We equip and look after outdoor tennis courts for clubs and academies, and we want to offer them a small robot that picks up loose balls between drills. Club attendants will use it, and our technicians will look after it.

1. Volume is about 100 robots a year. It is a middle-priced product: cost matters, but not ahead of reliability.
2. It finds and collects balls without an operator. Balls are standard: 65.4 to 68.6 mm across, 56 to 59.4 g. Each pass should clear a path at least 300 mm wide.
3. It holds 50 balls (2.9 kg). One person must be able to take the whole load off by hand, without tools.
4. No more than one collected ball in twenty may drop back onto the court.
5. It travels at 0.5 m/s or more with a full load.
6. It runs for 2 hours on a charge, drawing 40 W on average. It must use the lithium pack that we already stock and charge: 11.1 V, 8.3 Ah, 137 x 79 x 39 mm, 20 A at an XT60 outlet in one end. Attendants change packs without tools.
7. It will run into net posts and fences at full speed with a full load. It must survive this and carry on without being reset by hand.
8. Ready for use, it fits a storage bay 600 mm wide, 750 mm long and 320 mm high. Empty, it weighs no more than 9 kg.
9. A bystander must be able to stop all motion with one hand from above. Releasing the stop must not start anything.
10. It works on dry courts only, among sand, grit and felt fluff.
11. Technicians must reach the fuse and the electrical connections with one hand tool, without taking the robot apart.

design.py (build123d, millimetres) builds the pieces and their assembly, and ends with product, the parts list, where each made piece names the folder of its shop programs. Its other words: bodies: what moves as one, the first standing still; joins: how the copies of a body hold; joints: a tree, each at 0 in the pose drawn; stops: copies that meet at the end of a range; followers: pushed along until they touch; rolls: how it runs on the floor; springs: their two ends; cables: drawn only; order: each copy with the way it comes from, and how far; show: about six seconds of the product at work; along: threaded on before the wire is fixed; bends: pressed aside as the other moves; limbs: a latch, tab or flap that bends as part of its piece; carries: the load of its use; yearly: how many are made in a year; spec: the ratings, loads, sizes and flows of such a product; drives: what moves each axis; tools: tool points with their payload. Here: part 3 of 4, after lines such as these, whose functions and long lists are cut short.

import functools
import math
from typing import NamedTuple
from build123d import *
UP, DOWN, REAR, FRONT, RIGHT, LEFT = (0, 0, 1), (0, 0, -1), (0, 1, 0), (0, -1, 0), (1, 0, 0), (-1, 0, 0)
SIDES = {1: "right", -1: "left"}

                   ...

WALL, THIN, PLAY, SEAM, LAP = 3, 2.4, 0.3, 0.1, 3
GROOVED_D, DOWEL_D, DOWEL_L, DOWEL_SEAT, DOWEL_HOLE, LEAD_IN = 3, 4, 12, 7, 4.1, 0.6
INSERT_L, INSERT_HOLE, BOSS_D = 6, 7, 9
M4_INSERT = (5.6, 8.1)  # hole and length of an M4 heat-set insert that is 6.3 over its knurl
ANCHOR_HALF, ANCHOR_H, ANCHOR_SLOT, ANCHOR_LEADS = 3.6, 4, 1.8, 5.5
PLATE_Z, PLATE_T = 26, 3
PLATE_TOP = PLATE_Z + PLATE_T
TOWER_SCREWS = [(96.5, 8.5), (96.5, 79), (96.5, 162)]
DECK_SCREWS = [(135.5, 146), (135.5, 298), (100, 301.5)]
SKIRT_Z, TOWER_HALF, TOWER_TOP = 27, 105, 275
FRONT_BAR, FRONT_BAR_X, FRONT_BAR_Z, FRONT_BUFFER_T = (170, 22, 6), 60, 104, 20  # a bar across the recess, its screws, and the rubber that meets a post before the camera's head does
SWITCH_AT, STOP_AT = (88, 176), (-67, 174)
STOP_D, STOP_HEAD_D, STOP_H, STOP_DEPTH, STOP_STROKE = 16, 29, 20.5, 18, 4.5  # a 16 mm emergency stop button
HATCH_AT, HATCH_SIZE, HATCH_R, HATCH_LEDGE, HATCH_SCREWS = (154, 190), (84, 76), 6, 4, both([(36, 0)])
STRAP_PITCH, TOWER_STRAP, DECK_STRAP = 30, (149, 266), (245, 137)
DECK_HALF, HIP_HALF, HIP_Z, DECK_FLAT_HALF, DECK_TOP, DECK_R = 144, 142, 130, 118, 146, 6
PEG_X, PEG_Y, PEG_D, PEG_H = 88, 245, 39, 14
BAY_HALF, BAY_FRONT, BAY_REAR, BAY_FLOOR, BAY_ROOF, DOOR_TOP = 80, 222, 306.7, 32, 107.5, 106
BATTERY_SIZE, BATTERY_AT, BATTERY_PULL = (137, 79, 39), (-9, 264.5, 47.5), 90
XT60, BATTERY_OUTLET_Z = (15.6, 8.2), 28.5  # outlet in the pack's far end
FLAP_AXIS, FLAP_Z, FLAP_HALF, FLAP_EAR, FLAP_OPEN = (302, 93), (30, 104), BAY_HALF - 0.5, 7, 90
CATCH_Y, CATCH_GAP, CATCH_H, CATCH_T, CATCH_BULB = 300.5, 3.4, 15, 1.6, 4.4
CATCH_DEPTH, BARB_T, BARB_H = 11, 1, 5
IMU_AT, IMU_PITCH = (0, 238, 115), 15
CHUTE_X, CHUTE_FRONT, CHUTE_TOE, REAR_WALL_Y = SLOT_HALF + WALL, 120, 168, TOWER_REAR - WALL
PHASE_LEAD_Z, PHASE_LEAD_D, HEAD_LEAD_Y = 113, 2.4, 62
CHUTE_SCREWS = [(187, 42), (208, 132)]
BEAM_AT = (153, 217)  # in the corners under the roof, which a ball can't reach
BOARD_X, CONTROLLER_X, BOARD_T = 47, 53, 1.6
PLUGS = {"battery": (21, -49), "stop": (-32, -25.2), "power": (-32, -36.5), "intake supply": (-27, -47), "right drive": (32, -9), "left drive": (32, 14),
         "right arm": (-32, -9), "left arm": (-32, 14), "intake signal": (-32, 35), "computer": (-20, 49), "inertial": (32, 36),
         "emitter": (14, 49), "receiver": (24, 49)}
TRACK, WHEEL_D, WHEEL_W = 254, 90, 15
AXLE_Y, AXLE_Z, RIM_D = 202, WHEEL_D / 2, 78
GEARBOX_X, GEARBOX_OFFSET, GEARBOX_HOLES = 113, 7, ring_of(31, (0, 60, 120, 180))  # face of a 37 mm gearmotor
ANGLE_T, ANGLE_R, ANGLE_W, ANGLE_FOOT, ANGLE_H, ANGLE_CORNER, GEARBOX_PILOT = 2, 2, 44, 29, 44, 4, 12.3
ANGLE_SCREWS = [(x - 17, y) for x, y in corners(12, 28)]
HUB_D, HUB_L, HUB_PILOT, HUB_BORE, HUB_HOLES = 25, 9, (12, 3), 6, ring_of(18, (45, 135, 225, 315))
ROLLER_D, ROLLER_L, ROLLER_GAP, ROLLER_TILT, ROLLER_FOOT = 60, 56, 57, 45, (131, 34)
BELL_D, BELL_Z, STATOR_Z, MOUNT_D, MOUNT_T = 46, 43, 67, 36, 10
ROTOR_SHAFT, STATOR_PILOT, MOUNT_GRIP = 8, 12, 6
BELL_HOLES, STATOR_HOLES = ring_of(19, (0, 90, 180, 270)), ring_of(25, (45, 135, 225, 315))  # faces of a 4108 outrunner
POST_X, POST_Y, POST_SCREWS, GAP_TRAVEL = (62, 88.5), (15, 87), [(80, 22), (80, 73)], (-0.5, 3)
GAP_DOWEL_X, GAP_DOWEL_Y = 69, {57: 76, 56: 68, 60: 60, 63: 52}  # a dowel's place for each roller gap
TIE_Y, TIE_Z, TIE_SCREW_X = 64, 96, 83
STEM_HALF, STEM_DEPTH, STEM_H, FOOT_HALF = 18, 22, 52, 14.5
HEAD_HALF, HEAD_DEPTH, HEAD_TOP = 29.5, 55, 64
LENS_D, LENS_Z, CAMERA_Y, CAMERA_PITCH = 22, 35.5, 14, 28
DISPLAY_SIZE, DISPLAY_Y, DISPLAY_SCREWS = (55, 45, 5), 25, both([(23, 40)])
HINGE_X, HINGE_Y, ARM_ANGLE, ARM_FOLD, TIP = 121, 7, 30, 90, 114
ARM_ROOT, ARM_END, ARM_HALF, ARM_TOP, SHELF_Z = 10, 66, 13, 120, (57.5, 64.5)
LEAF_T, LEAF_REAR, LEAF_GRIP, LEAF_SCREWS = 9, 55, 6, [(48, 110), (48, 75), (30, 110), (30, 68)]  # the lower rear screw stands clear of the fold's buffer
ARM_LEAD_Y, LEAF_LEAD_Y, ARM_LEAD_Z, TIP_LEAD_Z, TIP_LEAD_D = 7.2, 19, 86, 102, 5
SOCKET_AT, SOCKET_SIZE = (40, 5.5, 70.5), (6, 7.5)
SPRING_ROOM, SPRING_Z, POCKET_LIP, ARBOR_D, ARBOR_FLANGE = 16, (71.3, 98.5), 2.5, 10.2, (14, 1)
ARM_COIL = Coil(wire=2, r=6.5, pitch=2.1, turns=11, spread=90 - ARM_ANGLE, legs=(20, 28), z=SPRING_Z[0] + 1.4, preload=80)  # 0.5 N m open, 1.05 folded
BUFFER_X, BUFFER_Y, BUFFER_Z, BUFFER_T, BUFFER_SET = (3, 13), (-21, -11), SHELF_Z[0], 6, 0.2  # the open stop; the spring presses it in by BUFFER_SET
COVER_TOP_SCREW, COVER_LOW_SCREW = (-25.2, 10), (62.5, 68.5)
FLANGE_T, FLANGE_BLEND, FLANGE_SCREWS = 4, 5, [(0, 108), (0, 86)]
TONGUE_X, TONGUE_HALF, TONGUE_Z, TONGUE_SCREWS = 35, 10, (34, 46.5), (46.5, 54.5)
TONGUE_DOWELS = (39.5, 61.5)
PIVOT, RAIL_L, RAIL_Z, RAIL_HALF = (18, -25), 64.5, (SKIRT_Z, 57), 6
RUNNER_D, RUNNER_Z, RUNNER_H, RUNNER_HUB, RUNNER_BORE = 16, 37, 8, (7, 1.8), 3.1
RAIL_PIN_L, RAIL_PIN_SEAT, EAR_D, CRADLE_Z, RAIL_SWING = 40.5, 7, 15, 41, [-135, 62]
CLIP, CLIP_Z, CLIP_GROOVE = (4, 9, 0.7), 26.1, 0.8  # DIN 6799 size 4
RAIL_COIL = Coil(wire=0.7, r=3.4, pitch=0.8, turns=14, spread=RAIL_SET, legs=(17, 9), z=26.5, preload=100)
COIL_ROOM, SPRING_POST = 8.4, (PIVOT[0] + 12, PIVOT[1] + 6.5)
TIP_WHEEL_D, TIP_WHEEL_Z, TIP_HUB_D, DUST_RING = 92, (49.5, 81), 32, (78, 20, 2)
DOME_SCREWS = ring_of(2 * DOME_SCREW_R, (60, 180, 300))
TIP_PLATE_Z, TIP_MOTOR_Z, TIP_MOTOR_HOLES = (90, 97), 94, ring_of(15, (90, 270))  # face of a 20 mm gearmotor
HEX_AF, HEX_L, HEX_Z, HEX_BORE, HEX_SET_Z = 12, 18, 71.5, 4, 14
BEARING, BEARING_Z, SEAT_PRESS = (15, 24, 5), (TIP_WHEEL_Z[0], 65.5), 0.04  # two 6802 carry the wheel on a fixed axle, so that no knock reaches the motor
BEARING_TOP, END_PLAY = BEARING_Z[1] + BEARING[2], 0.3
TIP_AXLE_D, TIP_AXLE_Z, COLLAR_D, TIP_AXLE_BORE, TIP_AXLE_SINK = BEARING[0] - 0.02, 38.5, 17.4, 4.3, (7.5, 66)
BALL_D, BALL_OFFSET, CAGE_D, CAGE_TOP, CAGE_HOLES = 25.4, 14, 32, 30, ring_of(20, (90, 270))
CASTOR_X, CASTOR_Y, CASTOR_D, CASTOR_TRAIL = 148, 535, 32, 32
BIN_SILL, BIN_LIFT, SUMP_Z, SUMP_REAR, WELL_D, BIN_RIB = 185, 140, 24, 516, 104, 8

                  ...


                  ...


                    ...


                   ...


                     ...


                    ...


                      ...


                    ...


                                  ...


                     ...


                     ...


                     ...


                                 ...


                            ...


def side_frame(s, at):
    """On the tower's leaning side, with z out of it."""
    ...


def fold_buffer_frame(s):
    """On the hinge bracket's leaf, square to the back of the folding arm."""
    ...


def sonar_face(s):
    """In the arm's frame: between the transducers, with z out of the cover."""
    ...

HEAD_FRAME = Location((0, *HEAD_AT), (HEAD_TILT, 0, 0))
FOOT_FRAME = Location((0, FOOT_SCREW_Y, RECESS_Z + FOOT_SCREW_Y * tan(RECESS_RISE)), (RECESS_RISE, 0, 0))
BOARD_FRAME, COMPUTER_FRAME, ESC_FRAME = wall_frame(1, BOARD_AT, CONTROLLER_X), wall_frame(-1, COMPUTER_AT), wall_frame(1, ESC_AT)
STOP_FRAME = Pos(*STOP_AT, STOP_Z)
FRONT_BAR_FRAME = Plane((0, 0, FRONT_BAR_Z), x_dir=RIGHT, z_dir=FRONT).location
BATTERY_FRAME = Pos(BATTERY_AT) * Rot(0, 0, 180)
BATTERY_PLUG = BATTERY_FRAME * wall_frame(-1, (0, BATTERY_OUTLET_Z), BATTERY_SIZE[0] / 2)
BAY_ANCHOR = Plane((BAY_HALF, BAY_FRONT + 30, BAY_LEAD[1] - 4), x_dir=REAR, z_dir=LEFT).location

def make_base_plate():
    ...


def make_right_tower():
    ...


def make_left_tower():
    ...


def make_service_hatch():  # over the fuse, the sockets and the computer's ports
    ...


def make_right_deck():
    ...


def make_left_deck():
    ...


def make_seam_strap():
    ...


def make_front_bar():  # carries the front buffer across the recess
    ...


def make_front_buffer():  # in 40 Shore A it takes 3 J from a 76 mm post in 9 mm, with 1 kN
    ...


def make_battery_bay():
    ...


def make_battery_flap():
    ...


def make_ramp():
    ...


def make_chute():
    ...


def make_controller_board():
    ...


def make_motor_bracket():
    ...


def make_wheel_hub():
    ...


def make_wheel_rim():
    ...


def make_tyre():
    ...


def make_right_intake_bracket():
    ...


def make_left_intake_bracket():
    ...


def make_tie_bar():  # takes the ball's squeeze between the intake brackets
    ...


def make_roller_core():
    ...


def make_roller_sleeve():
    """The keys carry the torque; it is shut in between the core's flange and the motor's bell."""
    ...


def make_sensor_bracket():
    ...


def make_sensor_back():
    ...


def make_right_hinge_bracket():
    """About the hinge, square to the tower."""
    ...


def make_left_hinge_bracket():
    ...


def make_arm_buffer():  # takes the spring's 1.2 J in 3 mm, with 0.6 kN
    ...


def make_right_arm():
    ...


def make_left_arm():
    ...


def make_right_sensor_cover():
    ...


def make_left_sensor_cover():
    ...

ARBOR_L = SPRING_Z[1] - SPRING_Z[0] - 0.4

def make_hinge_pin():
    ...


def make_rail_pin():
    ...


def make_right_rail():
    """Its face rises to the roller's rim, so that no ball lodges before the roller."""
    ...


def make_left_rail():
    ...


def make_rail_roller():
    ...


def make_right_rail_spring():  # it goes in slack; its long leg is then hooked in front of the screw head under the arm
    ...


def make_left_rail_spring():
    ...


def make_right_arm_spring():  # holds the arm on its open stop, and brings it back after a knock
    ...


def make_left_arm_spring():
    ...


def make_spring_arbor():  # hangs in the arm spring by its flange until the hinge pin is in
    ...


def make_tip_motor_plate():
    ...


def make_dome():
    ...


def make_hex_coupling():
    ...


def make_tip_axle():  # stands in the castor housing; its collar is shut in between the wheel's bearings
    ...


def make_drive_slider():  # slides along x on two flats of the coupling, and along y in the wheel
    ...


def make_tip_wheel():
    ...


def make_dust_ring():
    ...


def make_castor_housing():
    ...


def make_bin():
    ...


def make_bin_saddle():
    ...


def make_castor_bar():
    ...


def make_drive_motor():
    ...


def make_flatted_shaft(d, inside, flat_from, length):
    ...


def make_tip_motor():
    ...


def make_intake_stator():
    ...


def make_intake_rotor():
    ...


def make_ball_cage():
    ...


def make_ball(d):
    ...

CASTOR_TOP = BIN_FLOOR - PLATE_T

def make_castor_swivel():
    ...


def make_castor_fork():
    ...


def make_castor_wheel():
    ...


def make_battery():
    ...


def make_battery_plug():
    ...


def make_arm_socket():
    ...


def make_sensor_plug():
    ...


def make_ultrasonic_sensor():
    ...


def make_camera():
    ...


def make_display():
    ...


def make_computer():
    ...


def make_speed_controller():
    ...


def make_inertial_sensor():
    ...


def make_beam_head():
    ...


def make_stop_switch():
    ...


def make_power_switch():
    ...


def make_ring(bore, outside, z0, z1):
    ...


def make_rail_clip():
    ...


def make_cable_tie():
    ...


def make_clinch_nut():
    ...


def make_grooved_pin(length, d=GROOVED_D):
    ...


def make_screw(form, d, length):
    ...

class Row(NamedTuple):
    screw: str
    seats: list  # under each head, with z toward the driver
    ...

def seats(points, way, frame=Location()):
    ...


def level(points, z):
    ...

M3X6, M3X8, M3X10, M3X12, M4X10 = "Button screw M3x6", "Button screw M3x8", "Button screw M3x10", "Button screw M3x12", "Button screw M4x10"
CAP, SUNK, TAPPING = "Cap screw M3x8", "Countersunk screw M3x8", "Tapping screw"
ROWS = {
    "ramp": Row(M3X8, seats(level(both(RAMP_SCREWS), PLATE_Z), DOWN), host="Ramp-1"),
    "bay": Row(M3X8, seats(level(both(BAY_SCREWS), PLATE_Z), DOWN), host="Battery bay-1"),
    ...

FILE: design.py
for s, side in SIDES.items():
    Side, out, arm = side.title(), (s, 0, 0), f"{side} arm"
    ROWS |= {
        f"{side} chute": Row(M3X8, seats([(s * CHUTE_X, y, z) for y, z in CHUTE_SCREWS], out), host="Ramp-1"),
        f"{side} tower": Row(SUNK, seats([(s * x, y, PLATE_Z) for x, y in TOWER_SCREWS], DOWN), host=f"{Side} tower-1"),
        f"{side} deck": Row(CAP, seats([(s * x, y, PLATE_Z) for x, y in DECK_SCREWS], DOWN), host=f"{Side} deck-1"),
        f"{side} tower strap": Row(M3X8, seats([(s * STRAP_PITCH / 2, 0, -PLATE_T)], DOWN, Pos(0, *TOWER_STRAP)), host=f"{Side} tower-1"),
        f"{side} deck strap": Row(M3X8, seats([(s * STRAP_PITCH / 2, 0, -PLATE_T)], DOWN, Pos(0, *DECK_STRAP)), host=f"{Side} deck-1"),
        f"{side} front bar": Row(M3X12, seats([(s * FRONT_BAR_X, 0, FRONT_BAR[2])], UP, FRONT_BAR_FRAME), host=f"{Side} tower-1", grip=FRONT_BAR[2]),
        f"{side} angle": Row(CAP, seats(level(ANGLE_SCREWS, -PLATE_T), DOWN, angle_frame(s))),
        f"{side} gearbox": Row(M3X6, seats([(x, y + GEARBOX_OFFSET, ANGLE_T) for x, y in GEARBOX_HOLES], UP, axle_frame(s, GEARBOX_X))),
        f"{side} rim": Row(M3X12, seats(level(HUB_HOLES, WHEEL_W), UP, wheel_frame(s)), f"{side} wheel"),
        f"{side} hub": Row("Hub set screw", seats([(0, HUB_BORE / 2 - 0.5 + 8, HUB_L / 2)], REAR, wheel_frame(s)), f"{side} wheel"),
        f"{side} post": Row(M4X10, seats([(s * x, y, PLATE_Z) for x, y in POST_SCREWS], DOWN), host=f"{Side} intake bracket-1", insert="Insert M4x8"),
        f"{side} tie": Row(M4X10, seats([(s * TIE_SCREW_X, TIE_Y, TIE_Z + PLATE_T)], UP), host=f"{Side} intake bracket-1", insert="Insert M4x8"),
        f"{side} stator": Row(M3X10, seats(level(STATOR_HOLES, STATOR_Z + MOUNT_GRIP), UP, roller_frame(s))),
        f"{side} bell": Row(M3X8, seats(level(BELL_HOLES, BELL_Z - 4), DOWN, roller_frame(s)), f"{side} roller"),
        f"{side} leaf": Row(M3X12, seats([(s * (TOWER_HALF + LEAF_GRIP), y, z) for y, z in LEAF_SCREWS], out), host=f"{Side} tower-1", grip=LEAF_GRIP),
        f"{side} cover top": Row(TAPPING, seats([(s * COVER_TOP_SCREW[0], COVER_TOP_SCREW[1], -0.9)], UP, arm_frame(s) * sonar_face(s)), arm),
        f"{side} cover low": Row(TAPPING, seats([(COVER_LOW_SCREW[0], s * (0.9 - ARM_HALF), COVER_LOW_SCREW[1])], (0, -s, 0), arm_frame(s)), arm),
        f"{side} flange": Row(M3X8, seats([(ARM_END + FLANGE_T, y, z) for y, z in FLANGE_SCREWS], RIGHT, arm_frame(s)), arm, f"{Side} arm-1", FLANGE_T, "Insert M3x4"),
        f"{side} tongue": Row(M3X10, seats([(x, 0, TONGUE_Z[1] - 5) for x in TONGUE_SCREWS], DOWN, arm_frame(s)), arm, f"{Side} arm-1", 5),
        f"{side} spring post": Row(CAP, seats([(SPRING_POST[0], s * SPRING_POST[1], SKIRT_Z)], DOWN, arm_frame(s)), arm, f"{Side} arm-1", 0),
        f"{side} hatch": Row(SUNK, seats(level(HATCH_SCREWS, 0), UP, side_frame(s, HATCH_AT)), host=f"{Side} tower-1", grip=WALL),
        f"{side} tip motor": Row("Tip motor screw", seats(level(TIP_MOTOR_HOLES, TIP_PLATE_Z[0]), DOWN, tip_frame(s)), arm),
        f"{side} dome": Row(M3X10, seats(level(DOME_SCREWS, TIP_PLATE_Z[1] - 5), DOWN, tip_frame(s)), arm, f"Dome-{1 + (s < 0)}", 5),
        f"{side} cage": Row(M3X8, seats([(BALL_OFFSET + x, y, CAGE_TOP + WALL) for x, y in CAGE_HOLES], UP, tip_frame(s)), arm),
        f"{side} coupling": Row("Coupling set screw", seats([(0, s * (HEX_BORE / 2 - 0.5 + 4), HEX_Z + HEX_SET_Z)], (0, s, 0), tip_frame(s)), f"{side} tip wheel"),
        f"{side} tip axle": Row("Cap screw M4x35", seats([(0, 0, TIP_AXLE_SINK[1])], UP, tip_frame(s)), arm, f"Castor housing-{1 + (s < 0)}", TIP_AXLE_SINK[1] - TIP_AXLE_Z, "Insert M4x8"),
    }

PLACES, SCREWS, INSERTS = {}, {}, {}  # the places of each kind of fastener, and the names of each row's copies
for key, row in ROWS.items():
    for names, piece, places in ((SCREWS, row.screw, row.seats), (INSERTS, row.insert, [p * Pos(0, 0, -row.grip) for p in row.seats if row.host])):
        known = PLACES.setdefault(piece, [])
        names[key] = [f"{piece}-{len(known) + k + 1}" for k in range(len(places))]
        known += places


if __name__ == "__main__":
    def each(piece, places): return [place * piece for place in places]
    def pair(piece, frame): return each(piece, map(frame, SIDES))
    def flat_rearward(s): return tip_frame(s) * Rot(0, 0, 90 - s * 90)
    bearings = [tip_frame(s) * Pos(0, 0, z) for s in SIDES for z in BEARING_Z]
    buffers = [arm_frame(s) * Pos(0, (s - 1) * sum(BUFFER_Y) / 2, BUFFER_Z) for s in SIDES] + [fold_buffer_frame(s) for s in SIDES]

    assembly = Compound(children=[
        Pos(0, 0, PLATE_Z) * make_base_plate(),  # Base plate-1
        Location() * make_right_tower(),  # Right tower-1
        Location() * make_left_tower(),  # Left tower-1
        Location() * make_right_deck(),  # Right deck-1
        Location() * make_left_deck(),  # Left deck-1
        *each(make_seam_strap(), [Pos(0, y, z - PLATE_T) for y, z in (TOWER_STRAP, DECK_STRAP)]),  # Seam strap
        FRONT_BAR_FRAME * make_front_bar(),  # Front bar-1
        FRONT_BAR_FRAME * Pos(0, 0, FRONT_BAR[2]) * make_front_buffer(),  # Front buffer-1
        Location() * make_ramp(),  # Ramp-1
        Location() * make_chute(),  # Chute-1
        Location() * make_battery_bay(),  # Battery bay-1
        Location() * make_battery_flap(),  # Battery flap-1
        *pair(make_grooved_pin(10), lambda s: wall_frame(s, FLAP_AXIS, FLAP_HALF - FLAP_EAR)),  # Flap pin
        BATTERY_FRAME * make_battery(),  # Battery-1
        BATTERY_PLUG * make_battery_plug(),  # Battery plug-1
        BOARD_FRAME * make_controller_board(),  # Controller board-1
        COMPUTER_FRAME * make_computer(),  # Computer-1
        ESC_FRAME * make_speed_controller(),  # Speed controller-1
        Pos(IMU_AT) * make_inertial_sensor(),  # Inertial sensor-1
        wall_frame(-1, BEAM_AT, CHUTE_X) * make_beam_head(),  # Beam emitter-1
        wall_frame(1, BEAM_AT, CHUTE_X) * make_beam_head(),  # Beam receiver-1
        STOP_FRAME * make_stop_switch(),  # Stop switch-1
        STOP_FRAME * Pos(0, 0, -WALL) * make_ring(STOP_D, STOP_D + 4, -4, 0),  # Stop switch ring-1
        side_frame(1, SWITCH_AT) * make_power_switch(),  # Power switch-1
        *pair(make_service_hatch(), lambda s: side_frame(s, HATCH_AT)),  # Service hatch
        *each(make_cable_tie(), [anchor_frame(1), anchor_frame(-1), BAY_ANCHOR, phase_anchor(1), phase_anchor(-1)]),  # Cable tie
        HEAD_FRAME * make_sensor_bracket(),  # Sensor bracket-1
        HEAD_FRAME * Pos(0, STEM_DEPTH, 0) * make_sensor_back(),  # Sensor back-1
        HEAD_FRAME * Location((0, CAMERA_Y, LENS_Z), (90, 0, 0)) * make_camera(),  # Camera-1
        HEAD_FRAME * Pos(0, DISPLAY_Y, HEAD_TOP - DISPLAY_SIZE[2]) * make_display(),  # Display-1
        *pair(make_motor_bracket(), angle_frame),  # Motor bracket
        *each(make_clinch_nut(), [angle_frame(s) * Pos(x, y, ANGLE_T) for s in SIDES for x, y in ANGLE_SCREWS]),  # Clinch nut
        *pair(make_drive_motor(), lambda s: axle_frame(s, GEARBOX_X)),  # Drive motor
        *pair(make_flatted_shaft(HUB_BORE, 9.9, 7, 21), lambda s: axle_frame(s, GEARBOX_X)),  # Drive motor shaft
        *pair(make_wheel_hub(), wheel_frame),  # Wheel hub
        *pair(make_wheel_rim(), wheel_frame),  # Wheel rim
        *pair(make_tyre(), wheel_frame),  # Tyre
        Location() * make_right_intake_bracket(),  # Right intake bracket-1
        Location() * make_left_intake_bracket(),  # Left intake bracket-1
        Pos(0, TIE_Y, TIE_Z) * make_tie_bar(),  # Tie bar-1

        *pair(make_grooved_pin(DOWEL_L, DOWEL_D), lambda s: Pos(s * GAP_DOWEL_X, GAP_DOWEL_Y[ROLLER_GAP], PLATE_TOP + DOWEL_SEAT - DOWEL_L)),  # Gap dowel
        *pair(make_intake_stator(), roller_frame),  # Intake stator
        *pair(make_intake_rotor(), roller_frame),  # Intake rotor
        *pair(make_roller_core(), roller_frame),  # Roller core
        *pair(make_roller_sleeve(), roller_frame),  # Roller sleeve
        Pos(HINGE_X, HINGE_Y, 0) * make_right_hinge_bracket(),  # Right hinge bracket-1
        Pos(-HINGE_X, HINGE_Y, 0) * make_left_hinge_bracket(),  # Left hinge bracket-1
        *pair(make_hinge_pin(), lambda s: Location((s * HINGE_X, HINGE_Y, ARM_TOP), (180, 0, 0))),  # Hinge pin
        arm_frame(1) * make_right_arm(),  # Right arm-1
        arm_frame(-1) * make_left_arm(),  # Left arm-1
        arm_frame(1) * make_right_sensor_cover(),  # Right sensor cover-1
        arm_frame(-1) * make_left_sensor_cover(),  # Left sensor cover-1
        *pair(make_ultrasonic_sensor(), lambda s: arm_frame(s) * sonar_face(s)),  # Ultrasonic sensor
        *pair(make_sensor_plug(), lambda s: arm_frame(s) * sonar_face(s)),  # Sensor plug
        *each(make_arm_buffer(), buffers),  # Arm buffer
        *pair(make_arm_socket(), lambda s: arm_frame(s) * Pos(SOCKET_AT[0], s * SOCKET_AT[1], SOCKET_AT[2])),  # Arm socket
        arm_frame(1) * Pos(0, 0, ARM_COIL.z) * make_right_arm_spring(),  # Right arm spring-1
        arm_frame(-1) * Pos(0, 0, ARM_COIL.z) * make_left_arm_spring(),  # Left arm spring-1
        *pair(make_spring_arbor(), lambda s: arm_frame(s) * Location((0, 0, (sum(SPRING_Z) + ARBOR_L) / 2), (180, 0, 0))),  # Spring arbor
        rail_frame(1) * make_right_rail(),  # Right rail-1
        rail_frame(-1) * make_left_rail(),  # Left rail-1
        *pair(make_rail_pin(), lambda s: pivot_frame(s) * Location((0, 0, SHELF_Z[1]), (180, 0, 0))),  # Rail pin
        *pair(make_rail_clip(), lambda s: pivot_frame(s) * Pos(0, 0, CLIP_Z - CLIP[2] - 0.05)),  # Rail clip
        pivot_frame(1) * Pos(0, 0, RAIL_COIL.z) * make_right_rail_spring(),  # Right rail spring-1
        pivot_frame(-1) * Pos(0, 0, RAIL_COIL.z) * make_left_rail_spring(),  # Left rail spring-1
        *pair(make_rail_roller(), lambda s: rail_frame(s) * Pos(RAIL_L, 0, RUNNER_Z)),  # Rail roller
        *pair(make_grooved_pin(24), lambda s: rail_frame(s) * Pos(RAIL_L, 0, RAIL_Z[0])),  # Roller pin
        *pair(make_tip_motor_plate(), tip_frame),  # Tip motor plate
        *pair(make_dome(), tip_frame),  # Dome
        *pair(make_tip_motor(), lambda s: tip_frame(s) * Pos(0, 0, TIP_MOTOR_Z)),  # Tip motor
        *pair(make_flatted_shaft(HEX_BORE, 7.9, 4, 12), lambda s: flat_rearward(s) * Location((0, 0, TIP_MOTOR_Z), (0, 180, 0))),  # Tip motor shaft
        *pair(make_hex_coupling(), lambda s: flat_rearward(s) * Pos(0, 0, HEX_Z)),  # Hex coupling
        *pair(make_tip_wheel(), tip_frame),  # Tip wheel
        *pair(make_drive_slider(), lambda s: tip_frame(s) * Pos(0, 0, BEARING_TOP + PLAY)),  # Drive slider
        *pair(make_tip_axle(), tip_frame),  # Tip axle
        *pair(make_dust_ring(), lambda s: tip_frame(s) * Pos(0, 0, TIP_WHEEL_Z[0] - DUST_RING[2])),  # Dust ring
        *each(make_ring(BEARING[0], 17.9, 0, BEARING[2]), bearings),  # Tip bearing inner ring
        *each(make_ring(18, BEARING[1], 0, BEARING[2]), bearings),  # Tip bearing outer ring
        *pair(make_castor_housing(), tip_frame),  # Castor housing
        *each(make_grooved_pin(DOWEL_L, DOWEL_D), [arm_frame(s) * Pos(x, 0, TONGUE_Z[1] + DOWEL_SEAT - DOWEL_L) for s in SIDES for x in TONGUE_DOWELS]),  # Tongue dowel
        *pair(make_ball_cage(), lambda s: tip_frame(s) * Pos(BALL_OFFSET, 0, 0)),  # Ball castor cage
        *pair(make_ball(BALL_D), lambda s: tip_frame(s) * Pos(BALL_OFFSET, 0, BALL_D / 2)),  # Ball castor ball
        Location() * make_bin(),  # Bin-1
        Location() * make_bin_saddle(),  # Bin saddle-1
        Pos(0, CASTOR_Y, CASTOR_TOP) * make_castor_bar(),  # Castor bar-1
        *pair(make_castor_swivel(), castor_frame),  # Castor swivel
        *pair(make_castor_fork(), castor_frame),  # Castor fork
        *pair(make_castor_wheel(), lambda s: castor_frame(s) * Location((-CASTOR_TRAIL, 0, CASTOR_D / 2), (90, 0, 0))),  # Castor wheel
        *each(make_screw("button", 3, 6), PLACES[M3X6]),  # Button screw M3x6
        *each(make_screw("button", 3, 8), PLACES[M3X8]),  # Button screw M3x8
        *each(make_screw("button", 3, 10), PLACES[M3X10]),  # Button screw M3x10
        *each(make_screw("button", 3, 12), PLACES[M3X12]),  # Button screw M3x12
        *each(make_screw("button", 4, 10), PLACES[M4X10]),  # Button screw M4x10
        *each(make_screw("cap", 3, 8), PLACES[CAP]),  # Cap screw M3x8
        *each(make_screw("cap", 4, 35), PLACES["Cap screw M4x35"]),  # Cap screw M4x35
        *each(make_screw("sunk", 2.5, 8), PLACES["Tip motor screw"]),  # Tip motor screw
        *each(make_screw("sunk", 3, 8), PLACES[SUNK]),  # Countersunk screw M3x8
        *each(make_screw("pan", 2.2, 6.5), PLACES[TAPPING]),  # Tapping screw
        *each(make_screw("pan", 2, 10), PLACES["Display screw"]),  # Display screw
        *each(make_screw("cap", 8, 12), PLACES["Castor screw with thread lock"]),  # Castor screw with thread lock
        *each(make_screw("set", 4, 8), PLACES["Hub set screw"]),  # Hub set screw
        *each(make_screw("set", 3, 4), PLACES["Coupling set screw"]),  # Coupling set screw
        *each(make_ring(3, 4, -INSERT_L, 0), PLACES["Insert M3x6"]),  # Insert M3x6
        *each(make_ring(3, 4, -4, 0), PLACES["Insert M3x4"]),  # Insert M3x4
        *each(make_ring(4, M4_INSERT[0], -M4_INSERT[1], 0), PLACES["Insert M4x8"]),  # Insert M4x8
    ])


# The product

ORANGE, WHITE, GREY, BLACK = "#f0701e plastic", "#f0f2ee plastic", "#b4b4b6 plastic", "black plastic"
DRIVE_MOTOR = "DC gear motor 37 mm, 12 V 15 W, 50:1, 160 rpm, with quadrature encoder, suppression capacitors and fixed lead"
INTAKE_MOTOR = "brushless outrunner motor 4108, 12 V 50 W, 380 rpm/V, 8 mm shaft in two 688ZZ ball bearings"
TIP_MOTOR = "DC gear motor 20 mm x 43 long, 12 V 6 W, 56:1, 240 rpm, with suppression capacitors"
BALL_CASTOR, SWIVEL_CASTOR = "ball castor 25.4 mm, acetal ball", "swivel castor 32 mm, 32 mm trail, 54 high, M8 bolt hole"


def made(material, finish, *names, **more):
    return {n: {"folder": n.lower().replace(" ", "_"), "material": material, "finish": finish, **more} for n in names}


def unit(name, finish, grams, **more):
    return {"bought": name, "finish": finish, "grams": grams, **more}


def thread(d, start, end):
    return {"male": False, "d": d, "pitch": {2: 0.4, 2.5: 0.45, 3: 0.5, 4: 0.7, 8: 1.25, 16: 1}[d], "from": start, "to": end}


def tapped(d, points, z0, z1):
    return [thread(d, [x, y, z0], [x, y, z1]) for x, y in points]


pieces = {
    **made("PETG", ORANGE, "Right tower", "Left tower", "Right deck", "Left deck", "Ramp", "Chute", "Battery bay", "Battery flap", "Dome", "Service hatch"),
    **made("PETG", WHITE, "Sensor bracket", "Sensor back", "Right intake bracket", "Left intake bracket", "Roller core",
           "Right arm", "Left arm", "Right sensor cover", "Left sensor cover", "Right rail", "Left rail", "Tip motor plate", "Tip wheel", "Castor housing"),
    **made("PETG", GREY, "Bin"),
    **made("PETG", BLACK, "Bin saddle", "Wheel rim"),
    **made("stainless steel 304", "stainless steel", "Base plate"),  # stiff at its 9.5 wide necks beside the rollers
    **made("aluminium 5052-H32", "aluminium", "Seam strap", "Tie bar", "Castor bar", "Front bar"),
    **made("galvanised steel DX51D", "zinc steel", "Motor bracket"),
    **made("aluminium 6061-T6", "aluminium", "Wheel hub", "Tip axle"),
    **made("stainless steel 303", "stainless steel", "Hinge pin", "Rail pin"),
    **made("brass C360", "brass", "Hex coupling"),
    **made("acetal (POM)", WHITE, "Rail roller", "Spring arbor"),
    **made("PA12", WHITE, "Drive slider", "Right hinge bracket", "Left hinge bracket"),
    **made("rubber NBR", WHITE, "Arm buffer"),
    **made("rubber NR", "black rubber", "Tyre"),
    **made("rubber EPDM", "black rubber", "Dust ring", "Front buffer"),
    **made("silicone", "#e6e2d8 plastic", "Roller sleeve"),
    **made("spring steel", "zinc steel", "Right arm spring", "Left arm spring"),
    **made("stainless spring steel 301", "stainless steel", "Right rail spring", "Left rail spring"),
    **made("FR4", "green plastic", "Controller board"),
    "Drive motor": unit(DRIVE_MOTOR, "steel", 200, threads=tapped(3, [(x, y + GEARBOX_OFFSET) for x, y in GEARBOX_HOLES], 0, -5)),
    "Drive motor shaft": unit(DRIVE_MOTOR, "steel", 6.5),
    "Intake stator": unit(INTAKE_MOTOR, "black paint", 65, threads=tapped(3, STATOR_HOLES, STATOR_Z, STATOR_Z - 5)),
    "Intake rotor": unit(INTAKE_MOTOR, "black paint", 45, threads=tapped(3, BELL_HOLES, BELL_Z, BELL_Z + 5)),
    "Tip motor": unit(TIP_MOTOR, "steel", 45, threads=tapped(2.5, TIP_MOTOR_HOLES, 0, 5)),
    "Tip motor shaft": unit(TIP_MOTOR, "steel", 1.9),
    "Ball castor cage": unit(BALL_CASTOR, BLACK, 14, threads=tapped(3, CAGE_HOLES, CAGE_TOP, CAGE_TOP - 6)),
    "Ball castor ball": unit(BALL_CASTOR, BLACK, 12),
    "Castor swivel": unit(SWIVEL_CASTOR, "zinc steel", 28, threads=tapped(8, [(0, 0)], CASTOR_TOP, CASTOR_TOP - 12)),
    "Castor fork": unit(SWIVEL_CASTOR, "blackened steel", 35),
    "Castor wheel": unit(SWIVEL_CASTOR, BLACK, 20),
    "Battery": unit("lithium-ion battery pack 11.1 V 8.3 Ah, 20 A at its XT60 outlet, with protection, thermistor and main switch", BLACK, 500),
    "Battery plug": unit("angled XT60 plug, 30 A", BLACK, 6),
    "Arm socket": unit("two-way keyed wire-to-wire socket, 2.5 mm pitch, 3 A, with panel latches", WHITE, 0.7),
    "Sensor plug": unit("four-way crimp plug for a 2.54 mm pin header", BLACK, 0.5),
    "Computer": unit("single-board computer 85 x 56, 5 V 6 W, with Wi-Fi", "green plastic", 50),
    "Speed controller": unit("two-channel brushless motor driver (ESC) 12 V 2 x 20 A, with current limit, stall cut-off, current output, and fixed leads for supply and signal", BLACK, 14),
    "Inertial sensor": unit("six-axis inertial sensor module 5 V, I2C, with fixed lead", "blue plastic", 3),
    "Beam emitter": unit("infrared light barrier emitter 6 mm, 5 V 20 mA", BLACK, 2),
    "Beam receiver": unit("infrared light barrier receiver 6 mm, 5 V", BLACK, 2),
    "Camera": unit("USB camera module 32 x 32, 5 V 1 W, M12 wide-angle lens", BLACK, 18),
    "Display": unit("display module 2.4 inch, 5 V 0.4 W, dark cover glass", "#4c5656 plastic", 22, threads=tapped(2, [(x, y - DISPLAY_Y) for x, y in DISPLAY_SCREWS], 0, 3.8)),
    "Ultrasonic sensor": unit("ultrasonic range sensor HC-SR04, 5 V 15 mA", BLACK, 9),
    "Stop switch": unit("emergency stop button 16 mm, 29 mm mushroom head, turn to release, two normally closed contacts, 24 V DC 1 A", "red plastic", 15,
                        threads=[thread(STOP_D, [0, 0, 0], [0, 0, -9]) | {"male": True}]),
    "Stop switch ring": unit("locking ring M16x1, sold with the stop button", BLACK, 0.6, threads=tapped(STOP_D, [(0, 0)], 0, -4)),
    "Power switch": {"bought": "SWITCH rocker", "finish": BLACK},
    "Tip bearing inner ring": {"bought": "BEARING 6802"},
    "Tip bearing outer ring": {"bought": "BEARING 6802"},
    "Rail clip": {"bought": "DIN6799 4"},
    **{n: unit("grooved pin ISO 8741 4x12", "stainless steel", 1.2, material="stainless steel 303") for n in ("Gap dowel", "Tongue dowel")},
    "Flap pin": unit("grooved pin ISO 8741 3x10", "stainless steel", 0.55, material="stainless steel 303"),
    "Roller pin": unit("grooved pin ISO 8745 3x24", "stainless steel", 1.3, material="stainless steel 303"),
    "Cable tie": unit("cable tie 2.5 x 100", BLACK, 0.2, material="PA6", flexible=True),
    "Clinch nut": {"bought": "CLINCH M3"},
    **{n: {"bought": "ISO7380 " + n.split()[-1], "finish": "stainless steel"} for n in (M3X6, M3X8, M3X10, M3X12)},
    M4X10: {"bought": "ISO7380 M4x10", "finish": "blackened steel"},
    CAP: {"bought": "ISO4762 M3x8", "finish": "blackened steel"},
    SUNK: {"bought": "ISO10642 M3x8", "finish": "stainless steel"},
    TAPPING: {"bought": "TAPPING 2.2x6.5"},
    "Cap screw M4x35": {"bought": "ISO4762 M4x35"},
    "Tip motor screw": {"bought": "ISO10642 M2.5x8", "finish": "stainless steel"},
    "Display screw": {"bought": "ISO7045 M2x10"},
    "Castor screw with thread lock": {"bought": "ISO4762 M8x12"},
    "Hub set screw": {"bought": "ISO4026 M4x8"},
    "Coupling set screw": {"bought": "ISO4026 M3x4"},
    **{f"Insert {size}": {"bought": f"INSERT {size}"} for size in ("M3x6", "M3x4")},
    "Insert M4x8": unit("brass heat-set insert M4 x 8.1, 6.3 over the knurl, for a 5.6 hole", "brass", 1, material="brass C360", threads=tapped(4, [(0, 0)], 0, -M4_INSERT[1])),
}


def put(names, way=None, travel=40):
    names = [names] if isinstance(names, str) else names
    return {"put": names, "from": list(way), "travel": travel} if way else {"put": names}


def group(name, *steps):
    return {"group": name, "steps": list(steps)}


def screw_in(*keys):
    return [put(SCREWS[k], heading(ROWS[k].seats[0]), 14) for k in keys]


def tie(n):
    return {"put": [f"Cable tie-{n}"], "in_place": "tied"}


def with_inserts(host):
    """The steps that begin a unit: its printed piece, and the inserts that are melted into it."""
    return [put(host), *[put(INSERTS[k], heading(row.seats[0]), 8) for k, row in ROWS.items() if row.host == host]]


def hinge(name, on, frame, axis=UP, **more):
    return {"name": name, "type": "hinge", "on": on, "moves": name, "at": point(frame), "axis": heading(frame, axis), **more}


bodies = {"chassis": ["Base plate-1"], "battery": ["Battery-1", "Battery plug-1"], "flap": ["Battery flap-1", "Flap pin-1", "Flap pin-2"],
          "bin": ["Bin-1", "Bin saddle-1", "Castor bar-1", "Castor swivel-1", "Castor swivel-2"]}
joins = [["Flap pin-1", "Battery flap-1", "press"], ["Flap pin-2", "Battery flap-1", "press"],
         ["Battery plug-1", "Battery-1", "press"],  # it is pushed into a sprung socket and pulls out by hand
         ["Beam emitter-1", "Chute-1", "glue"], ["Beam receiver-1", "Chute-1", "glue"],
         ["Power switch-1", "Right tower-1", "snap"],
         ["Front buffer-1", "Front bar-1", "glue"],
         *[[f"Cable tie-{n}", host, "tie"] for n, host in enumerate(("Right tower-1", "Left tower-1", "Battery bay-1", "Chute-1", "Chute-1"), 1)],
         *[[insert, row.host, "press"] for key, row in ROWS.items() for insert in INSERTS[key]]]  # the knurled inserts are melted in
joints = [{"name": "bin lift", "type": "slide", "on": "chassis", "moves": "bin", "at": [PEG_X, PEG_Y, DECK_TOP], "axis": UP, "range": [0, BIN_LIFT], "loose": True},
          hinge("flap", "chassis", Pos(0, *FLAP_AXIS), RIGHT, range=[0, FLAP_OPEN], holds_by="hand", after={"bin lift": BIN_LIFT}),
          {"name": "battery", "type": "slide", "on": "chassis", "moves": "battery", "at": list(BATTERY_AT), "axis": REAR, "range": [0, BATTERY_PULL], "comes_out": True,
           "after": {"bin lift": BIN_LIFT, "flap": FLAP_OPEN}}]
stops = [{"joint": "bin lift", "at": 0, "between": ["Bin saddle-1", "Right deck-1"]},
         *[{"joint": "flap", "at": at, "between": ["Battery flap-1", "Battery bay-1"]} for at in (0, FLAP_OPEN)]]
bends = [[f"Arm buffer-{n + 2}", f"{side.title()} arm-1"] for n, side in enumerate(SIDES.values(), 1)]  # the folding arm squeezes its buffer before the lugs' flats meet
drives, followers, springs, limbs, intake_steps, drive_steps, arm_steps = [], [], [], [], [], [], []

for n, (s, side) in enumerate(SIDES.items(), 1):
    Side, out, along = side.title(), (s, 0, 0), heading(arm_frame(s), RIGHT)
    wheel, roller, arm, rail, runner, tip, ball, swivel, castor, catch = (
        f"{side} {x}" for x in ("wheel", "roller", "arm", "rail", "rail roller", "tip wheel", "ball castor", "castor swivel", "castor wheel", "catch"))
    nuts = [f"Clinch nut-{4 * n - k}" for k in range(4)]
    dowels = [f"Tongue dowel-{2 * n - k}" for k in range(2)]
    inner_rings, outer_rings = ([f"Tip bearing {ring} ring-{2 * n - k}" for k in range(2)] for ring in ("inner", "outer"))  # the upper one first
    bodies |= {
        wheel: [f"{x}-{n}" for x in ("Drive motor shaft", "Wheel hub", "Wheel rim", "Tyre")],
        roller: [f"{x}-{n}" for x in ("Intake rotor", "Roller core", "Roller sleeve")],
        arm: [f"{Side} arm-1", f"{Side} sensor cover-1", f"{Side} rail spring-1", f"{Side} arm spring-1", *dowels, *inner_rings, *[f"{x}-{n}" for x in (
            "Ultrasonic sensor", "Sensor plug", "Arm socket", "Arm buffer", "Spring arbor", "Rail pin", "Rail clip", "Tip motor plate", "Dome", "Tip motor", "Castor housing", "Tip axle", "Ball castor cage")]],
        rail: [f"{Side} rail-1", f"Roller pin-{n}"], runner: [f"Rail roller-{n}"],
        tip: [f"{x}-{n}" for x in ("Tip motor shaft", "Hex coupling", "Drive slider", "Tip wheel", "Dust ring")] + outer_rings,
        ball: [f"Ball castor ball-{n}"], swivel: [f"Castor fork-{n}"], castor: [f"Castor wheel-{n}"]}
    joins += [[f"Tyre-{n}", f"Wheel rim-{n}", "press"],  # stretched on, then bonded with cyanoacrylate
              [f"Roller sleeve-{n}", f"Roller core-{n}", "press"],  # stretched on over the keys
              [f"Hinge pin-{n}", f"{Side} hinge bracket-1", "press"], [f"Roller pin-{n}", f"{Side} rail-1", "press"], [f"Dust ring-{n}", f"Tip wheel-{n}", "glue"],
              [f"Rail pin-{n}", f"{Side} arm-1", "press"], [f"Rail clip-{n}", f"Rail pin-{n}", "snap"], [f"Arm socket-{n}", f"{Side} arm-1", "snap"],
              [f"Gap dowel-{n}", f"{Side} intake bracket-1", "press"], *[[dowel, f"{Side} arm-1", "press"] for dowel in dowels],
              [f"Arm buffer-{n}", f"{Side} arm-1", "press"], [f"Arm buffer-{n + 2}", f"{Side} hinge bracket-1", "press"], [f"Sensor plug-{n}", f"Ultrasonic sensor-{n}", "press"],
              *[[ring, f"Tip wheel-{n}", "press"] for ring in outer_rings], *[[nut, f"Motor bracket-{n}", "press"] for nut in nuts]]
    joints += [
        hinge(wheel, "chassis", Pos(s * TRACK / 2, AXLE_Y, AXLE_Z), RIGHT),
        hinge(roller, "chassis", roller_frame(s) * Pos(0, 0, ROLLER_L), (0, 0, -s)),
        hinge(arm, "chassis", arm_frame(s) * Pos(0, 0, ARM_LEAD_Z), (0, 0, s), range=[0, ARM_FOLD]),
        hinge(rail, arm, pivot_frame(s) * Pos(0, 0, RUNNER_Z), (0, 0, -s), range=RAIL_SWING),  # its spring holds it on the tower; a hand can swing it out to the apron
        hinge(runner, rail, rail_frame(s) * Pos(RAIL_L, 0, RUNNER_Z + RUNNER_H / 2)),
        hinge(tip, arm, tip_frame(s) * Pos(0, 0, HEX_Z), (0, 0, -s)),
        {"name": ball, "type": "ball", "on": arm, "moves": ball, "at": point(tip_frame(s), BALL_OFFSET, 0, BALL_D / 2), "axis": RIGHT, "slack": True},
        hinge(swivel, "bin", castor_frame(s) * Pos(0, 0, CASTOR_TOP - 6)),
        hinge(castor, swivel, castor_frame(s) * Pos(-CASTOR_TRAIL, 0, CASTOR_D / 2), REAR)]
    stops += [{"joint": arm, "at": at, "between": [copy, f"{Side} hinge bracket-1"]} for at, copy in ((0, f"Arm buffer-{n}"), (ARM_FOLD, f"{Side} arm-1"))]
    post = sorted((s * 1, s * 5))
    limbs += [{"name": catch, "of": "Battery bay-1", "box": [[post[0], CATCH_Y - CATCH_DEPTH / 2 - 1, BAY_FLOOR + 0.5], [post[1], CATCH_Y + CATCH_DEPTH / 2 + 1, BAY_FLOOR + CATCH_H + 1]],
               "at": [s * (CATCH_GAP / 2 + BARB_T + CATCH_T / 2), CATCH_Y, BAY_FLOOR + 0.5], "axis": [0, s, 0], "range": [0, 4]}]
    followers += [{"joint": rail, "between": [f"Rail roller-{n}", f"{Side} tower-1"], "toward": 1},
                  {"joint": catch, "between": ["Battery bay-1", "Battery flap-1"], "toward": -1}]
    arm_coil, rail_coil = arm_frame(s) * Pos(0, 0, ARM_COIL.z), pivot_frame(s) * Pos(0, 0, RAIL_COIL.z)
    springs += [{"copy": f"{Side} arm spring-1", "from": [arm, point(arm_coil, *ARM_COIL.lower(-s, ARM_COIL.legs[0]))],
                 "to": ["chassis", point(arm_coil, *ARM_COIL.upper(-s, ARM_COIL.legs[1]))]},
                {"copy": f"{Side} rail spring-1", "from": [arm, point(rail_coil, *RAIL_COIL.lower(s, RAIL_COIL.legs[0]))],
                 "to": [rail, point(rail_coil, *RAIL_COIL.upper(s, RAIL_COIL.legs[1]))]}]
    drives += [{"joint": wheel, "by": [f"Drive motor-{n}", f"Drive motor shaft-{n}"], "rated": 0.6, "peak": 1.2, "speed": 960},  # speed without load; the bridge's 2.9 A limit sets the peak
               {"joint": roller, "by": [f"Intake stator-{n}", f"Intake rotor-{n}"], "rated": 0.2, "peak": 0.35, "speed": 9600},  # the speed controller holds it to 1600 of its 4200 rpm
               {"joint": tip, "by": [f"Tip motor-{n}", f"Tip motor shaft-{n}"], "rated": 0.1, "peak": 0.25, "speed": 1440}]
    axis, below, facing = heading(roller_frame(s)), heading(roller_frame(s), DOWN), heading(arm_frame(s) * sonar_face(s))
    drive_steps += [
        group(f"{side} tyred rim", put(f"Wheel rim-{n}"), put(f"Tyre-{n}", out)),
        group(f"{side} drive", put(f"Motor bracket-{n}"), put(nuts, UP, 8), put([f"Drive motor-{n}", f"Drive motor shaft-{n}"], (-s, 0, 0), 60), *screw_in(f"{side} gearbox"),
              put(f"Wheel hub-{n}", out), *screw_in(f"{side} hub"), put(f"@{side} tyred rim", out), *screw_in(f"{side} rim")),
        put(f"@{side} drive", out, 100), *screw_in(f"{side} angle")]
    intake_steps += [
        group(f"{side} sleeved core", put(f"Roller core-{n}"), put(f"Roller sleeve-{n}", axis, 70)),
        group(f"{side} intake", *with_inserts(f"{Side} intake bracket-1"), put(f"Gap dowel-{n}", DOWN, 10),
              put([f"Intake stator-{n}", f"Intake rotor-{n}"], below, 60), *screw_in(f"{side} stator"),
              put(f"@{side} sleeved core", below, 60), *screw_in(f"{side} bell")),
        put(f"@{side} intake", UP, 80), *screw_in(f"{side} post")]
    arm_steps += [
        group(f"{side} wheel unit", put(f"Tip wheel-{n}"), put(f"Drive slider-{n}", DOWN), put([outer_rings[0], inner_rings[0]], DOWN), put(f"Tip axle-{n}", DOWN),
              put([outer_rings[1], inner_rings[1]], DOWN), put(f"Dust ring-{n}", DOWN)),
        group(f"{side} castor unit", *with_inserts(f"Castor housing-{n}"), put([f"Ball castor cage-{n}", f"Ball castor ball-{n}"], DOWN), *screw_in(f"{side} cage"),
              put(f"@{side} wheel unit", UP), put(SCREWS[f"{side} tip axle"], UP, 55)),
        group(f"{side} sensor", put(f"Ultrasonic sensor-{n}"), put(f"Sensor plug-{n}", heading(arm_frame(s) * sonar_face(s), FRONT), 10)),
        group(f"{side} rail unit", put(f"{Side} rail-1"), put(f"Rail roller-{n}", heading(rail_frame(s), RIGHT)), put(f"Roller pin-{n}", DOWN)),
        group(f"{side} spring unit", put(f"{Side} arm spring-1"), put(f"Spring arbor-{n}", UP)),
        group(f"{side} arm unit", *with_inserts(f"{Side} arm-1"), put(dowels, DOWN, 30), put(f"Arm buffer-{n}", UP, 60), put(f"Rail pin-{n}", UP, 60),
              {"put": [f"Arm socket-{n}"], "path": [heading(arm_frame(s), (-10.5, 0, 0)), heading(arm_frame(s), (0, -40 * s, 0))]},
              put(f"Tip motor plate-{n}", along), *screw_in(f"{side} flange"),
              put([f"Tip motor-{n}", f"Tip motor shaft-{n}"], UP), *screw_in(f"{side} tip motor"), put(f"Hex coupling-{n}", DOWN), *screw_in(f"{side} coupling"),
              group(f"{side} dome", *with_inserts(f"Dome-{n}")), put(f"@{side} dome", UP, 60), *screw_in(f"{side} dome"),
              put(f"@{side} castor unit", DOWN, 60), *screw_in(f"{side} tongue"),
              put(f"@{side} spring unit", heading(arm_frame(s), LEFT))),
        group(f"{side} hinge", put(f"{Side} hinge bracket-1"), put(f"Arm buffer-{n + 2}", UP, 60)), put(f"@{side} hinge", out), *screw_in(f"{side} leaf"),
        put(f"@{side} arm unit", along), put(f"Hinge pin-{n}", UP, 70),
        put(f"@{side} sensor", facing), put(f"{Side} sensor cover-1", facing), *screw_in(f"{side} cover top", f"{side} cover low"),  # once the loom is plugged in
        put(f"@{side} rail unit", DOWN), put(f"{Side} rail spring-1", DOWN, 20), put(f"Rail clip-{n}", heading(arm_frame(s), LEFT), 15), *screw_in(f"{side} spring post")]

for key, row in ROWS.items():
    bodies[row.body] += SCREWS[key] + INSERTS[key]

order = [
    put("Base plate-1"), *intake_steps, put("Tie bar-1", UP), *screw_in("right tie", "left tie"),
    group("chute", *with_inserts("Chute-1"), put("Beam emitter-1", LEFT), put("Beam receiver-1", RIGHT), put(["Controller board-1", "Speed controller-1"], RIGHT), put("Computer-1", LEFT),
          *screw_in("board", "computer", "esc"), group("ramp", *with_inserts("Ramp-1")), put("@ramp", DOWN, 130), *screw_in("right chute", "left chute")),
    {"put": ["@chute"], "path": [[0, 40, 40], [0, 0, 120]]}, *screw_in("ramp"), tie(4), tie(5), *drive_steps,
    group("bay", *with_inserts("Battery bay-1"), tie(3), group("battery", put("Battery-1"), put("Battery plug-1", RIGHT)),
          put("@battery", REAR, 100),
          put("Battery flap-1", REAR), put("Flap pin-1", RIGHT), put("Flap pin-2", LEFT), put("Inertial sensor-1", UP), *screw_in("inertial")),
    put("@bay", REAR, 100), *screw_in("bay"),
    group("sensor head", *with_inserts("Sensor bracket-1"), put("Camera-1", heading(HEAD_FRAME, REAR), 60), *screw_in("camera"), put("Display-1", heading(HEAD_FRAME)), *screw_in("display"),
          put("Sensor back-1", heading(HEAD_FRAME, REAR)), *screw_in("back")),
    group("left tower", *with_inserts("Left tower-1"), tie(2), put("Stop switch-1", UP, 45), put("Stop switch ring-1", DOWN, 30)),
    group("tower", *with_inserts("Right tower-1"), tie(1), put("@left tower", LEFT), put("Seam strap-1", DOWN, 250), *screw_in("right tower strap", "left tower strap"),
          put("@sensor head", heading(FOOT_FRAME), 120), *screw_in("foot"),
          group("front buffer", put("Front bar-1"), put("Front buffer-1", FRONT)), put("@front buffer", FRONT), *screw_in("right front bar", "left front bar"),
          put("Power switch-1", heading(side_frame(1, SWITCH_AT)))),
    put("@tower", UP, 260), *screw_in("right tower", "left tower"),
    group("left deck", *with_inserts("Left deck-1")),
    group("deck", *with_inserts("Right deck-1"), put("@left deck", LEFT), put("Seam strap-2", DOWN, 120), *screw_in("right deck strap", "left deck strap")),
    put("@deck", UP, 260), *screw_in("right deck", "left deck"), *arm_steps,
    *[put(f"Service hatch-{n}", heading(side_frame(s, HATCH_AT))) for n, s in enumerate(SIDES, 1)], *screw_in("right hatch", "left hatch"),  # once the tower's leads are plugged in
    group("saddle", *with_inserts("Bin saddle-1")),
    group("castors", put("Castor bar-1"), *[put([f"Castor swivel-{n}", f"Castor fork-{n}", f"Castor wheel-{n}"], DOWN) for n in (1, 2)], *screw_in("castors")),
    group("bin", *with_inserts("Bin-1"), put("@saddle", DOWN, 110), *screw_in("saddle"), put("@castors", DOWN), *screw_in("castor bar")),
    put("@bin", UP, 280)]


def via(frame, at, way, body="chassis"):
    return [body, point(frame, *at), heading(frame, way)]


def plug(name, shift=(0, 0)):
    return via(BOARD_FRAME * Pos(*shift), (*PLUGS[name], BOARD_T), UP)


def cable(d, colour, *stations):
    """A plain point lies on the chassis, and the cable passes it heading from the station before to the next."""
    spots = [Vector(p[1] if isinstance(p[0], str) else p) for p in stations]
    def way(k): return list(((spots[k + 1] - spots[k]).normalized() + (spots[k] - spots[k - 1]).normalized()).normalized())
    return {"d": d, "finish": f"{colour} plastic", "through": [p if isinstance(p[0], str) else ["chassis", list(p), way(k)] for k, p in enumerate(stations)]}


def to_stator(s, k):
    """One of an intake motor's three leads, through its tie and down into the stator's base, 3.5 behind the bell's rim."""
    across = PHASE_LEAD_D * k
    return [*[via(phase_anchor(s), (x, across, ANCHOR_LEADS), RIGHT) for x in (-8, 4)], via(roller_frame(s), (across, MOUNT_D / 2 + 2, STATOR_Z), (0, -0.5, -1))]


# Supply rails
#   VBAT  11.1 V (12.6 full), 20 A: battery, XT60 lead (2.5 mm2), 20 A fuse F1
#   VM    11.1 V, 17.6 A at most: VBAT through the soft-starting switch Q1, Q2 and the 20 A relay K1 in series; each has a contact of the stop switch,
#         and after a stop or a new supply both stay open until A1 pulls in the holding relay K2 at the operator's command
#   +5V   5 V, 5 A: converter U5, from VBAT, enabled by the power switch
# Loads, with their amperes from the battery (mean while collecting / rated / limit), their drivers or inputs, and their cables
#   drive motors, 2 x 0.6 / 1.5 / 2.9: bridges U1, U2; encoders: A1; one six-core lead each, at J4, J5
#   tip motors, 2 x 0.2 / 0.55 / 1.4: reversing bridges U3, U4, whose currents U7 reads, and 0.5 A resettable fuses F2, F3; a red and a black lead each, from J6, J7 through the arm's socket
#   intake motors, 2 x 0.5 / 4 (a throw, 50 ms) / 4.5: the speed controller, which limits its phases to 14 A, three leads of 1.5 mm2 each; its supply at J3, its pulses from A1 and its current to U7 at J8
#   computer, camera, display and sensors, 0.8: +5V and serial line at J9; camera on the computer's USB socket, display on its pin header
#   in all 3.4 (38 W) / 12.9 / 18.4
#   ultrasonic sensors: a trigger and an echo pin of A1 each, fired in turn; a four-core lead each, from J6, J7 to the sensor's plug
#   inertial sensor: I2C of A1 at J10; light beam: emitter at J11, receiver at J12; stop switch at J2 and power switch at J13, under 60 mA
# Sockets with unlike pins take unlike plugs: J1 XT60, J3 XT30; JST XH with 2 ways at J13, 4 at J2, 5 at J9 and 6 at J4 to J7, which share one pin-out;
#   JST PH with 2 ways at J11, 3 at J12, 4 at J8 and 5 at J10
cables = [
    *[cable(2.8, colour, plug("battery", (-3.6 * k, 0)), (72, 188 - 3 * k, 136), (62 - 2 * k, 208, 112), via(Location(), (41.5 - 1.5 * k, 218, 84), DOWN), via(Location(), (41.5 - 1.5 * k, 218, 50), DOWN),
            via(Location(), (60, 215, 35 - 1.5 * k), RIGHT), via(BAY_ANCHOR, (-26, -1.5 * k, ANCHOR_LEADS), RIGHT), via(BAY_ANCHOR, (18, -1.5 * k, ANCHOR_LEADS), RIGHT),
            via(Location(), (72 + 1.6 * k, 282, 48), UP), via(Location(), (70 + 1.6 * k, 268, 57), FRONT), via(Location(), (69 + 1.6 * k, 240, 66), UP),  # slack to draw the plug out of the bay
            via(BATTERY_PLUG, (-XT60[0] / 2, 0, 9.5 + 1.6 * k), RIGHT, "battery")) for k, colour in ((1, "red"), (-1, "black"))],
    *[cable(1.4, "red", plug("stop", (0, 1.25 * k)), (80, 131 + 0.8 * k, 190), (82, 128 + 0.8 * k, 236), (56, 129.5 + 0.8 * k, 256), (0, 129.5 + 0.8 * k, 256), (-42, 129.5 + 0.8 * k, 256),
            (-62 + x, 138 + y, 236), (STOP_AT[0] + x, 162 + y, 229 - y / 2), via(STOP_FRAME, (x, y, -STOP_DEPTH - 6), UP)) for k, (x, y) in zip((3, 1, -1, -3), corners(7, 7))],
    *[cable(1.4, "red", plug("power", (0, 1.25 * k)), (68, 118, 164 + k), (72, 98 + 2 * k, 173 + k), via(side_frame(1, SWITCH_AT), (3.5 * k, 0, -17.1), UP)) for k in (1, -1)],
    cable(4, "red", plug("intake supply"), (74, 133.5, 148), (80, 142, 131), (72, 162, 121), via(ESC_FRAME, (0, 13, 5), DOWN)),
    cable(2.4, "white", plug("intake signal"), (70, 140, 220), (72, 158, 176), (68, 172, 134), (64, 180, 114), via(ESC_FRAME, (15.5, 0, 5), DOWN)),
    *[cable(PHASE_LEAD_D, "black", via(ESC_FRAME, (-6 + 3 * k, -13, 5), UP), (64 + 2.6 * k, 148 + k, 102), *to_stator(1, k)) for k in (-1, 0, 1)],
    *[cable(PHASE_LEAD_D, "black", via(ESC_FRAME, (6 - 3 * k, -13, 5), UP), *[(x, y, z + 2.6 * k) for x, y, z in ((64 + k, 186, 100), (52, 210, 123), (36, 219, 127), (0, 219, 127), (-40, 219, 127))],
            (-66 + 2 * k, 196, 112 + 2 * k), (-62 + 2.6 * k, 150, 111), *to_stator(-1, k)) for k in (-1, 0, 1)],
    cable(4, "grey", plug("right drive"), (76, 194, 170), (80, 196, 122), (60, 202, 96), via(axle_frame(1, GEARBOX_X), (0, GEARBOX_OFFSET + 21, -60), FRONT)),
    cable(4, "grey", plug("left drive"), (82, 194, 190), (85, 195, 146), (76, 212, 124), (50, 219, 119), (0, 219, 119), (-42, 219, 116), (-56, 207, 95), via(axle_frame(-1, GEARBOX_X), (0, GEARBOX_OFFSET + 21, -60), FRONT)),
